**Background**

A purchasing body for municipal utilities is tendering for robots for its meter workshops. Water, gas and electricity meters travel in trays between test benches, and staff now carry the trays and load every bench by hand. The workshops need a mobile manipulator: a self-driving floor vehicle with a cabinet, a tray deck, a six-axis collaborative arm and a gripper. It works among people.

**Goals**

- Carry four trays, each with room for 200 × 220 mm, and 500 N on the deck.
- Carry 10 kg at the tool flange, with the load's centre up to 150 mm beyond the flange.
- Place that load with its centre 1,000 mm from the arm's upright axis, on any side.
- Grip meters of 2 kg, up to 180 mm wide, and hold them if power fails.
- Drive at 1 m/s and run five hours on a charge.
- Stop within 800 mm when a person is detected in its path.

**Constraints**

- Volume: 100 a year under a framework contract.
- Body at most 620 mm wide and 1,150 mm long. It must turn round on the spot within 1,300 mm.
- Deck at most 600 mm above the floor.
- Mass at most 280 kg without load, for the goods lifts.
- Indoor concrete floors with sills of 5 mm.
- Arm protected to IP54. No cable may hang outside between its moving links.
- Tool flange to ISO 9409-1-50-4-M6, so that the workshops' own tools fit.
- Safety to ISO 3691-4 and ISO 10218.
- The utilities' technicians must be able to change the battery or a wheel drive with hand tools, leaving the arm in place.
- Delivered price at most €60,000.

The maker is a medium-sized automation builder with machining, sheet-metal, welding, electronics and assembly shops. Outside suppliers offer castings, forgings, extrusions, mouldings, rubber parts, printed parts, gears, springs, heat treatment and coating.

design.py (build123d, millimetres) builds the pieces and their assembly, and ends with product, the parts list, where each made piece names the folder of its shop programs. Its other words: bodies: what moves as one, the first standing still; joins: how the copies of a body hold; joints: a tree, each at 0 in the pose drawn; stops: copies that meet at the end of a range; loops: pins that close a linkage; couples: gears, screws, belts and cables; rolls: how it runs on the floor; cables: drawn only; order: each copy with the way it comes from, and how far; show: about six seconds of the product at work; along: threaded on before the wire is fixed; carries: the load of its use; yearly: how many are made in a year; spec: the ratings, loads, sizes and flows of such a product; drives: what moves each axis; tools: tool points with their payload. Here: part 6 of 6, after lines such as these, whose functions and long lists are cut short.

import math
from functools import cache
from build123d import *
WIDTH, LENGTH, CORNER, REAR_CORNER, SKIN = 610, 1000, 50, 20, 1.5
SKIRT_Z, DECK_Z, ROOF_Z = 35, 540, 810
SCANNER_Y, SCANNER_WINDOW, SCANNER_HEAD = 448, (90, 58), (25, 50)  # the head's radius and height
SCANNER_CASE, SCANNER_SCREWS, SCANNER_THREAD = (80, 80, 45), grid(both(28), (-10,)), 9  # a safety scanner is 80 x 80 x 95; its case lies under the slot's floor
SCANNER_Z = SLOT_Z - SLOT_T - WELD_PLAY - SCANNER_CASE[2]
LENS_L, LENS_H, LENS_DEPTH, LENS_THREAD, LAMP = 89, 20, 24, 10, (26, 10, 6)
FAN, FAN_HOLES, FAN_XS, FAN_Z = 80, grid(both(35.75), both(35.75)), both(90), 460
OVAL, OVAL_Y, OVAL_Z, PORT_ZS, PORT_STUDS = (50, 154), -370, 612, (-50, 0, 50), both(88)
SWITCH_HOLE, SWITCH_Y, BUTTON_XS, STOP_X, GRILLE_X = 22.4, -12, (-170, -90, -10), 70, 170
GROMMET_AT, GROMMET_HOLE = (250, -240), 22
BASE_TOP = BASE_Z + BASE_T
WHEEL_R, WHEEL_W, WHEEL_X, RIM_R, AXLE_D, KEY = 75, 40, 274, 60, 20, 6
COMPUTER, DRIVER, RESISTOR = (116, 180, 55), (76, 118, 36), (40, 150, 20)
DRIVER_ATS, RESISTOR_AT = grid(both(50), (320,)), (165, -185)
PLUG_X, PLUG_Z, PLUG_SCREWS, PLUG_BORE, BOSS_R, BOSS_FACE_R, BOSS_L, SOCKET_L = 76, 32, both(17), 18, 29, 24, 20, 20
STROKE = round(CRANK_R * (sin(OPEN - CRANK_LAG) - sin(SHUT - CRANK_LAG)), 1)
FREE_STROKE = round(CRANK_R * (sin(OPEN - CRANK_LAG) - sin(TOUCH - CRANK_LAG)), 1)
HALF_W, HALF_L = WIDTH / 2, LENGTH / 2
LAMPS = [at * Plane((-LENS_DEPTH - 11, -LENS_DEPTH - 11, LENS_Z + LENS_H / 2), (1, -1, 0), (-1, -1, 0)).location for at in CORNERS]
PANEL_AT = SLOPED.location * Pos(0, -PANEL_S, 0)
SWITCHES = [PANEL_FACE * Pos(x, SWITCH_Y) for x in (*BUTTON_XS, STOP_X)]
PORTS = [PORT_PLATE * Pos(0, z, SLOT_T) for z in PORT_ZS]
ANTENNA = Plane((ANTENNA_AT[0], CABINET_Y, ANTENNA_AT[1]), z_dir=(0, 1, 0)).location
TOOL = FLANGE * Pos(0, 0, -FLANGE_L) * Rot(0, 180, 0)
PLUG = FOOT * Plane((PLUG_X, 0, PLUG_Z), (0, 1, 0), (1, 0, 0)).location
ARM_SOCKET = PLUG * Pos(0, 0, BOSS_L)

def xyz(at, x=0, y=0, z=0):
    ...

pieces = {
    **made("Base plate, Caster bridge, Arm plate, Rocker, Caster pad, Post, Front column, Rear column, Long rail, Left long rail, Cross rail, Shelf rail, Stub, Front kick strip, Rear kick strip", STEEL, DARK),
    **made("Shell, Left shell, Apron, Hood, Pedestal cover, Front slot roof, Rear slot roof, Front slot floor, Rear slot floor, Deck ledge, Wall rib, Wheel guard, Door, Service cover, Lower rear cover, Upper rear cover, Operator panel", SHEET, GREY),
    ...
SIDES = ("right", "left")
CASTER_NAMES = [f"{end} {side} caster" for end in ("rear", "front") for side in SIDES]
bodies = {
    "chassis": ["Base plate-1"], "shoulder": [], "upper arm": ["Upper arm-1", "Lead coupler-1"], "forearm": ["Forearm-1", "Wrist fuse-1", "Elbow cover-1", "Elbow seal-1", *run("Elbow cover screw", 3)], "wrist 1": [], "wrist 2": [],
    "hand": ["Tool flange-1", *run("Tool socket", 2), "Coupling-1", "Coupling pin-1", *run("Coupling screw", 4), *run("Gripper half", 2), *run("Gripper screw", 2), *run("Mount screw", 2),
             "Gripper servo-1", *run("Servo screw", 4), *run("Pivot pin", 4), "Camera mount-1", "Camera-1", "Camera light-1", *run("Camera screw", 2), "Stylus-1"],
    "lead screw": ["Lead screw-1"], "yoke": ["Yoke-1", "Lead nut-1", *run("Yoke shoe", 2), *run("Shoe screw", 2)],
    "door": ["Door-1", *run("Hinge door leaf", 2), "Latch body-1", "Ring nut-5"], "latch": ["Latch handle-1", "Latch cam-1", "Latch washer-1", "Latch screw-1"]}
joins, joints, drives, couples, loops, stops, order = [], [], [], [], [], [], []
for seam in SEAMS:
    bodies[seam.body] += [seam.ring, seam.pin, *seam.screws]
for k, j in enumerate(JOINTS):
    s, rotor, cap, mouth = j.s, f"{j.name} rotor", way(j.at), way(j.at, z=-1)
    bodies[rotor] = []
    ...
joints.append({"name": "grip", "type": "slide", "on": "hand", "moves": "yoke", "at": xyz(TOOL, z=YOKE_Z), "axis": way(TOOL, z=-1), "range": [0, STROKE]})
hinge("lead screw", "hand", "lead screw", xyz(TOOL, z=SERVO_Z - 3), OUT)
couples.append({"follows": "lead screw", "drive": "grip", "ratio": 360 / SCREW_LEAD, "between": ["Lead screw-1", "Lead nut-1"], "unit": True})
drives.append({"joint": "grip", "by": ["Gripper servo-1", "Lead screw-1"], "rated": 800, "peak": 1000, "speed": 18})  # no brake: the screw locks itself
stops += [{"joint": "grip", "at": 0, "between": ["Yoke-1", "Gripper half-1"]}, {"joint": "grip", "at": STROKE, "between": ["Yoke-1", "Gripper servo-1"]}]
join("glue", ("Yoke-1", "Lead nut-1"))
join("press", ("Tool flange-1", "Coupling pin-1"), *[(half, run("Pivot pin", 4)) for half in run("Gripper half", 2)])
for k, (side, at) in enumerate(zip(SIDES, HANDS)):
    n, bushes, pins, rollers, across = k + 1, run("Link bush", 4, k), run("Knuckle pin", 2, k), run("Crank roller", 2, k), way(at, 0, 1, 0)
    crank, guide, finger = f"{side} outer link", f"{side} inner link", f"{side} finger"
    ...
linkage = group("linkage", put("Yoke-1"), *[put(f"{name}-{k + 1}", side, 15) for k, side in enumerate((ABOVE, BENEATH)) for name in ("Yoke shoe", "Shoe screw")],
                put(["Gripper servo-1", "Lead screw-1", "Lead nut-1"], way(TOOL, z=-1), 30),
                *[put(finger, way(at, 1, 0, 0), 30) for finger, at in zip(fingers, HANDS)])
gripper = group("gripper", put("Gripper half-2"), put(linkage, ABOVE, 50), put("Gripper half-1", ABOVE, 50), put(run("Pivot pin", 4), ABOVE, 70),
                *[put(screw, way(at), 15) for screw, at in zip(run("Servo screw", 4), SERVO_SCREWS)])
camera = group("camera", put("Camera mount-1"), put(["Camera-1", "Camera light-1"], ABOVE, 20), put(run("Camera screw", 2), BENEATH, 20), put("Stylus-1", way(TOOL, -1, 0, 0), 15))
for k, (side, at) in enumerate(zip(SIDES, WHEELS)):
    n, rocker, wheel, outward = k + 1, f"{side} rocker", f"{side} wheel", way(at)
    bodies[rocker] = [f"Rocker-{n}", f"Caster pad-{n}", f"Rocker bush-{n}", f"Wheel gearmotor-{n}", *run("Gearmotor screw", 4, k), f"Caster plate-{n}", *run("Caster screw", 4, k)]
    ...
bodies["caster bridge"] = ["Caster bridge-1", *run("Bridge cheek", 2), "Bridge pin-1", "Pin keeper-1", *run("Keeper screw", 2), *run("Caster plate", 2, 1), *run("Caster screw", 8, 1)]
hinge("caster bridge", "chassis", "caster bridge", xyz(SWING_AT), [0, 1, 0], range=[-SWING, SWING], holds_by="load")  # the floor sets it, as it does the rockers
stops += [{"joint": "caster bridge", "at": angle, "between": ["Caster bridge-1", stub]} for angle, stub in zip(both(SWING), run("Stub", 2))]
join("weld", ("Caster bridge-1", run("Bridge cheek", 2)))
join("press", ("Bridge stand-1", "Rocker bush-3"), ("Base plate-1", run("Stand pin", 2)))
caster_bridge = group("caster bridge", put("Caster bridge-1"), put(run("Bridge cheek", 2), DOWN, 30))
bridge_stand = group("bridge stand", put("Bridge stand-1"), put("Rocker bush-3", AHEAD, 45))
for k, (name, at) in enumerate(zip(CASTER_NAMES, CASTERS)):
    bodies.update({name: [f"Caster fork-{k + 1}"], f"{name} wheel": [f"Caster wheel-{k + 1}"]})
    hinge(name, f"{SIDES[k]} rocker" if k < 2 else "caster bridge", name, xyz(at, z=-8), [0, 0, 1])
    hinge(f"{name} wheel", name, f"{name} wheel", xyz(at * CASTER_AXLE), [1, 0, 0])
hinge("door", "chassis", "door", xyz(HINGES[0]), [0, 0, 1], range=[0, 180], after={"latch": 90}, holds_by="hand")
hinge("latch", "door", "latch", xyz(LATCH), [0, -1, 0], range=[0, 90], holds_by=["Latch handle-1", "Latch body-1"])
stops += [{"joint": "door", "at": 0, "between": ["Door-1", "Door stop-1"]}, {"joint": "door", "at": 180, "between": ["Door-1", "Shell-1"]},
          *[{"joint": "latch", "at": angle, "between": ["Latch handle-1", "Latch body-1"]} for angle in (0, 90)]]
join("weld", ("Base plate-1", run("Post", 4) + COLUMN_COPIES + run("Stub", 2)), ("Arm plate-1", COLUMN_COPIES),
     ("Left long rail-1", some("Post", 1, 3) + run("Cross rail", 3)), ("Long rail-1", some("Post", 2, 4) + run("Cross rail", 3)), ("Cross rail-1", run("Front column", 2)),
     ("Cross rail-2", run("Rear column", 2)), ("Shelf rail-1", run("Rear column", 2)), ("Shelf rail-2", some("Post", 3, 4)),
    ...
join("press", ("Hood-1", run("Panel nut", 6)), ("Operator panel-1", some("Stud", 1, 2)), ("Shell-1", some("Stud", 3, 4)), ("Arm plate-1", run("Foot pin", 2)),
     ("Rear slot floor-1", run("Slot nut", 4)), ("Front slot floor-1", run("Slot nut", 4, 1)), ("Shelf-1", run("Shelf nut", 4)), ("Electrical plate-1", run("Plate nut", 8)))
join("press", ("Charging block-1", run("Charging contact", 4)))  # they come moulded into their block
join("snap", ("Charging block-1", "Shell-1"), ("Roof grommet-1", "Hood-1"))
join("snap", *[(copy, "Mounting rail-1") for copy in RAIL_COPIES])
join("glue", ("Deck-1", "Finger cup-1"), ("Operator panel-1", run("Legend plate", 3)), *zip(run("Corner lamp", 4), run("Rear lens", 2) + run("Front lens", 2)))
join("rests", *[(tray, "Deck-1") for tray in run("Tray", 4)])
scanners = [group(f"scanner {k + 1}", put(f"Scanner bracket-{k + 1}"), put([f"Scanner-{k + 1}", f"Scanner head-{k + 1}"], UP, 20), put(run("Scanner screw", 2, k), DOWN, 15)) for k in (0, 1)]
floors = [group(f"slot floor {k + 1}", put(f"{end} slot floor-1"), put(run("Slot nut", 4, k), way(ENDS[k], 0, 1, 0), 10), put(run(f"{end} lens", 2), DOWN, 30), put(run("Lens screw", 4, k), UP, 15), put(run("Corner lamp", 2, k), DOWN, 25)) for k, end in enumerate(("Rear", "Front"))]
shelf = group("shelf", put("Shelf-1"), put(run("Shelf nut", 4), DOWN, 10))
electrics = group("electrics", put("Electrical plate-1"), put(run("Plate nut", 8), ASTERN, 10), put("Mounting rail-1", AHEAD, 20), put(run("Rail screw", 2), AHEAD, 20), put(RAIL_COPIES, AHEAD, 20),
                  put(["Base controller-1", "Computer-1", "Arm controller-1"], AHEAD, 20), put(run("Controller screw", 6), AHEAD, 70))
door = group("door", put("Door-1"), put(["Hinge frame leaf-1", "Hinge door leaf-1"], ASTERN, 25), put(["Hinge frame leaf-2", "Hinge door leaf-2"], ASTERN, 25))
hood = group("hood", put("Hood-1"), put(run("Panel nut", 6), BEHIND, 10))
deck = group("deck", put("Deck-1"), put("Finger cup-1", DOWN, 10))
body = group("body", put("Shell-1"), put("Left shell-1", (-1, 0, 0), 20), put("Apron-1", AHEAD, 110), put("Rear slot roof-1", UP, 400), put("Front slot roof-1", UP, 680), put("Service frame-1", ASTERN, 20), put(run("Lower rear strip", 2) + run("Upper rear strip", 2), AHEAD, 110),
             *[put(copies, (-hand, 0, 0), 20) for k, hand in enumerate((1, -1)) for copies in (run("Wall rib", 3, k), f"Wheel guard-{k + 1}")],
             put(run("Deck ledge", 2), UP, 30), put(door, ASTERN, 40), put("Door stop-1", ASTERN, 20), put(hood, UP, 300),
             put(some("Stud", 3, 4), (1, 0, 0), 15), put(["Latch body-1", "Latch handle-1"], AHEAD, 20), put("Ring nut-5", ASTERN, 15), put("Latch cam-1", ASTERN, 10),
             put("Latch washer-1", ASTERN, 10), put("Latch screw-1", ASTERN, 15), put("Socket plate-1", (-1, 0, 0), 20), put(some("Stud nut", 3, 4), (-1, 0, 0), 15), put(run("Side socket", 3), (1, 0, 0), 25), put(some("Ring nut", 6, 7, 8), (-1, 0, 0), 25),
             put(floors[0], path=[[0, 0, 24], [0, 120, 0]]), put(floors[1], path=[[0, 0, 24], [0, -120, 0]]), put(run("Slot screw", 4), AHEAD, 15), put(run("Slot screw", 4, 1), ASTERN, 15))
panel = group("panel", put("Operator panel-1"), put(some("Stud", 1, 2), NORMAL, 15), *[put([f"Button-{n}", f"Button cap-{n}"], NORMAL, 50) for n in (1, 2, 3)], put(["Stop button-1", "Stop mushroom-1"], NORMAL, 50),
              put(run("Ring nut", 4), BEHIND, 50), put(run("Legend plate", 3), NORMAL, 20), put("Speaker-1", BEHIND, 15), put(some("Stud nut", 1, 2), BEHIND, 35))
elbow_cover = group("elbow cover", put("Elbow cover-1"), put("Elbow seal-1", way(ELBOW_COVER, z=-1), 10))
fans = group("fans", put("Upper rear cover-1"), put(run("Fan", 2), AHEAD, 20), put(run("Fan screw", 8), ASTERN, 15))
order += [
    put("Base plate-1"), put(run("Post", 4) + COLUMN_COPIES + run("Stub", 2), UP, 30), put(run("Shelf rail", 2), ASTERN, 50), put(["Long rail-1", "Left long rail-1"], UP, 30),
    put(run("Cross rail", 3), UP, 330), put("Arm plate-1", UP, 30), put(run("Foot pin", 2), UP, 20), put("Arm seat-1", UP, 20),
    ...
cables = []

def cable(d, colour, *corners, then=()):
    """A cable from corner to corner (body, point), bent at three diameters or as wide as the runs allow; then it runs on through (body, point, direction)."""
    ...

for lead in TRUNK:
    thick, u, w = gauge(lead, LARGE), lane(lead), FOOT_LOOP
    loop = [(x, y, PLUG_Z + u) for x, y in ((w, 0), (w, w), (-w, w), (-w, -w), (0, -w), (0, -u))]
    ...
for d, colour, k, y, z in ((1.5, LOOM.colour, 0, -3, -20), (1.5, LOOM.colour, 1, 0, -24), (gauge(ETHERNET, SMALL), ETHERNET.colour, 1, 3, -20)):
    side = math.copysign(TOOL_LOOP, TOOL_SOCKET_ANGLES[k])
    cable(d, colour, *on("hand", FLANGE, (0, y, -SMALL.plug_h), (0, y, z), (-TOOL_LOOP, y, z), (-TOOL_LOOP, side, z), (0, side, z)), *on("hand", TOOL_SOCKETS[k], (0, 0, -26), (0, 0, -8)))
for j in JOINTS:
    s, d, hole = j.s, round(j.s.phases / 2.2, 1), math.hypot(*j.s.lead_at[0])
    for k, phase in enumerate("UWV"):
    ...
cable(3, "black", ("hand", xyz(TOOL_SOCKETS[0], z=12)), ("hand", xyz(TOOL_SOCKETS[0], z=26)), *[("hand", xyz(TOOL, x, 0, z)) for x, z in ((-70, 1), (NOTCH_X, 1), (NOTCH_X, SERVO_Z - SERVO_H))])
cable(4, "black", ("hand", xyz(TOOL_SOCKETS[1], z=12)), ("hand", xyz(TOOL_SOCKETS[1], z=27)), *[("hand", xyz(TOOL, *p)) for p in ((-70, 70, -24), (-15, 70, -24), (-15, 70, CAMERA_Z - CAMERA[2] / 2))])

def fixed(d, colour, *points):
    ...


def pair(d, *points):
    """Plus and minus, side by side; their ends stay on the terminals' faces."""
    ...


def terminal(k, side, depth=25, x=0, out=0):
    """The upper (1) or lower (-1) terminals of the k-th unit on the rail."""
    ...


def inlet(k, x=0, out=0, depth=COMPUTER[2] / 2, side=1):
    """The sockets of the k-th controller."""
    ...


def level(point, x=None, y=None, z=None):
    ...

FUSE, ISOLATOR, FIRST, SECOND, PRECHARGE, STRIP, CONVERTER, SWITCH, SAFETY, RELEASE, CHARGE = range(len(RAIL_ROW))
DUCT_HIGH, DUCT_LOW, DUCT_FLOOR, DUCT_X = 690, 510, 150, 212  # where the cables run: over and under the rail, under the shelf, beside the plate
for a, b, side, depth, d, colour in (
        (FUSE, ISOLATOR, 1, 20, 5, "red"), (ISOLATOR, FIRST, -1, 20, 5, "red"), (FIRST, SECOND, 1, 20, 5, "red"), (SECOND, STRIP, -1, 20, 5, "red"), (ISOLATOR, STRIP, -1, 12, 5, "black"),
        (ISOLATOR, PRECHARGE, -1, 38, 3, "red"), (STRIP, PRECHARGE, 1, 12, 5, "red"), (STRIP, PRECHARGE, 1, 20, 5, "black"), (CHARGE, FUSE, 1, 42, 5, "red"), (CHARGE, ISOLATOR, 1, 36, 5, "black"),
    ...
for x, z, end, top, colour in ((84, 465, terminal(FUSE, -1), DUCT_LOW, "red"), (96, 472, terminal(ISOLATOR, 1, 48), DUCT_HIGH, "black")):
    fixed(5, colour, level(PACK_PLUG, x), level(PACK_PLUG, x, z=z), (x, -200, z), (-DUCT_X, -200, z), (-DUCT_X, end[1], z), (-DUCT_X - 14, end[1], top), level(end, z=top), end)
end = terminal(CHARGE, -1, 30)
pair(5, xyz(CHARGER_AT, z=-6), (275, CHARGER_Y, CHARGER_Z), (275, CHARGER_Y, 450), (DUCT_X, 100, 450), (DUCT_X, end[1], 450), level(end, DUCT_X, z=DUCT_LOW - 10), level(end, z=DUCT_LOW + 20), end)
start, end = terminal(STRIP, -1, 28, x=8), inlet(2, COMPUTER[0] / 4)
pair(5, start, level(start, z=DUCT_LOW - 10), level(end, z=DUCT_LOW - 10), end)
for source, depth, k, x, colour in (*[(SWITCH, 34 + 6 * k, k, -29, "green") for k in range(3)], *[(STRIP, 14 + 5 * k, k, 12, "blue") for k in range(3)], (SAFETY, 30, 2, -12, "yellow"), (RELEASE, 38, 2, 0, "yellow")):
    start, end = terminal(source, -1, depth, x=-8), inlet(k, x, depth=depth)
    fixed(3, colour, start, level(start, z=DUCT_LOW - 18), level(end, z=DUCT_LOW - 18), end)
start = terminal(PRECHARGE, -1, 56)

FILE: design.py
fixed(4, "white", start, level(start, z=DUCT_LOW - 6), (start[0], -390, DUCT_LOW - 6), (start[0], -390, 200), (RESISTOR_AT[0] + 10, -390, 200), (RESISTOR_AT[0] + 10, -290, 200), (RESISTOR_AT[0] + 10, -290, 42), (RESISTOR_AT[0] + 10, RESISTOR_AT[1] - RESISTOR[1] / 2, 42))


def to_floor(start, x, z):
    """From under the rail, down in front of the controllers, to the middle of the floor."""
    return [start, level(start, z=DUCT_LOW - 6), level(start, y=-390, z=DUCT_LOW - 6), level(start, y=-390, z=z), (x, -390, z)]

for k, hand in enumerate((1, -1)):
    x, near, z = hand * DRIVER_ATS[1][0], DRIVER_ATS[1][1] - DRIVER[1] / 2, BASE_TOP + DRIVER[2] / 2
    start = terminal(STRIP, -1, 10 + 8 * k, x=14)
    pair(4, start, level(start, z=DUCT_LOW), level(start, DUCT_X - 8, z=DUCT_LOW), level(start, DUCT_X - 8, z=DUCT_FLOOR + 8 * k), level(start, hand * 20, z=DUCT_FLOOR + 8 * k),
         (hand * 20, near - 35, DUCT_FLOOR), (hand * 20, near - 35, z), (hand * 20, near, z))
    fixed(3, "purple", inlet(0, 8 * hand, side=-1), level(inlet(0, 8 * hand), z=DUCT_FLOOR + 20 + 5 * k), level(inlet(0), x=hand * 12, z=DUCT_FLOOR + 20 + 5 * k), (hand * 12, near - 20, DUCT_FLOOR + 20), (hand * 28, near - 20, z + 10), (hand * 28, near, z + 10))
    for source, across in ((SAFETY, 25), (RELEASE, 28)):
        fixed(3, "yellow", *to_floor(terminal(source, -1, 50, x=12 * hand), hand * across, DUCT_FLOOR - 10), (hand * across, near - 50, DUCT_FLOOR - 10), (x - hand * (40 - across), near - 50, z), (x - hand * (40 - across), near, z))
    cable(8, "orange", ("chassis", (x + hand * 20, near, z)), ("chassis", (x + hand * 20, near - 35, z)), ("chassis", (x + hand * 20, near - 35, 135)), (f"{SIDES[k]} rocker", (x + hand * 20, 0, 135)), (f"{SIDES[k]} rocker", (x + hand * 20, 0, WHEEL_R + 30)))
for end in (1, -1):
    for source, depth, across, colour in ((SAFETY, 58, 4, "yellow"), (SWITCH, 52, 12, "green")):
        x, z = across * end, SCANNER_Z + 12
        fixed(4, colour, *to_floor(terminal(source, -1, depth, x=6 * end), x, z), (x, end * (SCANNER_Y - SCANNER_CASE[1] / 2), z))
start, end = xyz(ANTENNA, z=-10), inlet(0, -45, depth=45)
fixed(3, "black", start, level(start, y=-275), (-DUCT_X - 8, -275, start[2] - 30), (-DUCT_X - 8, end[1], DUCT_LOW), (-DUCT_X - 8, end[1], DUCT_LOW - 25), level(end, z=DUCT_LOW - 25), end)
for k, at in enumerate(LAMPS):
    start, lamp = inlet(0, -40 + 6 * k, side=-1), xyz(at, z=LAMP[2])
    x, z = math.copysign(8, lamp[0]), DUCT_FLOOR - 22 + 3 * (k % 2)
    along = [(x, start[1], z), (x, lamp[1] - 12, z)] if lamp[1] > 0 else [(start[0], -420, z)]
    pair(1.4, start, level(start, z=z), *along, (math.copysign(abs(lamp[0]) - 14, lamp[0]), along[-1][1], z), level(xyz(at, z=LAMP[2] + 12), z=lamp[2] - 14), xyz(at, z=LAMP[2] + 12), lamp)
for k, at in enumerate(SWITCHES):
    start, end = xyz(at, z=-42 if k == 3 else -36), terminal(SAFETY, 1, 60, x=-15 + 10 * k)
    fixed(2.5, "yellow", start, xyz(at, z=-58), level(end, x=start[0], z=DUCT_HIGH + 6 + 3 * k), level(end, z=DUCT_HIGH + 6 + 3 * k), end)
start = xyz(PANEL_AT, GRILLE_X, SWITCH_Y, -30)
pair(1.4, start, xyz(PANEL_AT, GRILLE_X, SWITCH_Y, -45), (190, -402, 680), (190, -402, 262), level(inlet(0, 40), y=-392, z=255), level(inlet(0, 40), z=255), inlet(0, 40, side=-1))
for k, at in enumerate(PORTS):
    x, z, end = 240 - 7 * k, 245 - 7 * k, inlet(1, -20 + 20 * k, side=-1, depth=45)
    fixed(4, "grey", xyz(at, z=-16), level(xyz(at), x), level(xyz(at), x, z=z), level(end, y=OVAL_Y, z=z), level(end, z=z), end)
for k, x in enumerate(FAN_XS):
    start, side = terminal(STRIP, 1, 8, x=14 - 5 * k), DUCT_X - 2 + 4 * k
    pair(1.4, start, level(start, z=DUCT_HIGH - 20 + 4 * k), level(start, side, z=DUCT_HIGH - 20 + 4 * k), level(start, side, z=482), (side, 450, 482), (x + 30, 450, 482), (x + 30, HALF_L - SKIN - 25, 482))
start = inlet(2, 0, side=-1, depth=20)
fixed(14, "black", start, level(start, z=225), level(start, GROMMET_AT[0], z=225), level(start, GROMMET_AT[0], z=600), (*GROMMET_AT, 690), (*GROMMET_AT, ROOF_Z + PLUG_Z + 4), xyz(PLUG, z=135), xyz(ARM_SOCKET, z=SOCKET_L + 58))

product = {
    "name": "Mobile manipulator with a six-axis collaborative arm", "yearly": 100, "pieces": pieces, "bodies": bodies, "joins": joins, "joints": joints, "stops": stops,
    "couples": couples, "loops": loops, "drives": drives, "order": order, "cables": cables,
    "tools": [{"on": "Tool flange-1", "at": xyz(TOOL), "payload_kg": 10}],
    "rolls": {"along": [0, -1, 0], "wheels": [[f"{side} wheel", f"Tyre-{k + 1}"] for k, side in enumerate(SIDES)] + [[f"{name} wheel", f"Caster wheel-{k + 1}"] for k, name in enumerate(CASTER_NAMES)]},
    "carries": [{"on": ["Deck-1"], "newtons": 500}],
    "show": [{"move": {"roll": 400}, "seconds": 1.2}, {"move": {"J1": -90, "J2": -21, "J3": 45, "J4": 112, "J5": -20, "J6": 90}, "seconds": 1.6}, {"move": {"grip": FREE_STROKE}, "seconds": 1.8},
             {"move": {"J1": -9, "J2": -44, "J3": 93, "J4": 136, "J5": 2, "J6": 18}, "seconds": 1.6}, {"move": {"grip": STROKE / 2}, "seconds": 0.9}],
    "spec": {"grams": 225000, "volts": 48, "run_hours": 5, "mates": [["Tool flange-1", "PCD 50"]]},
}
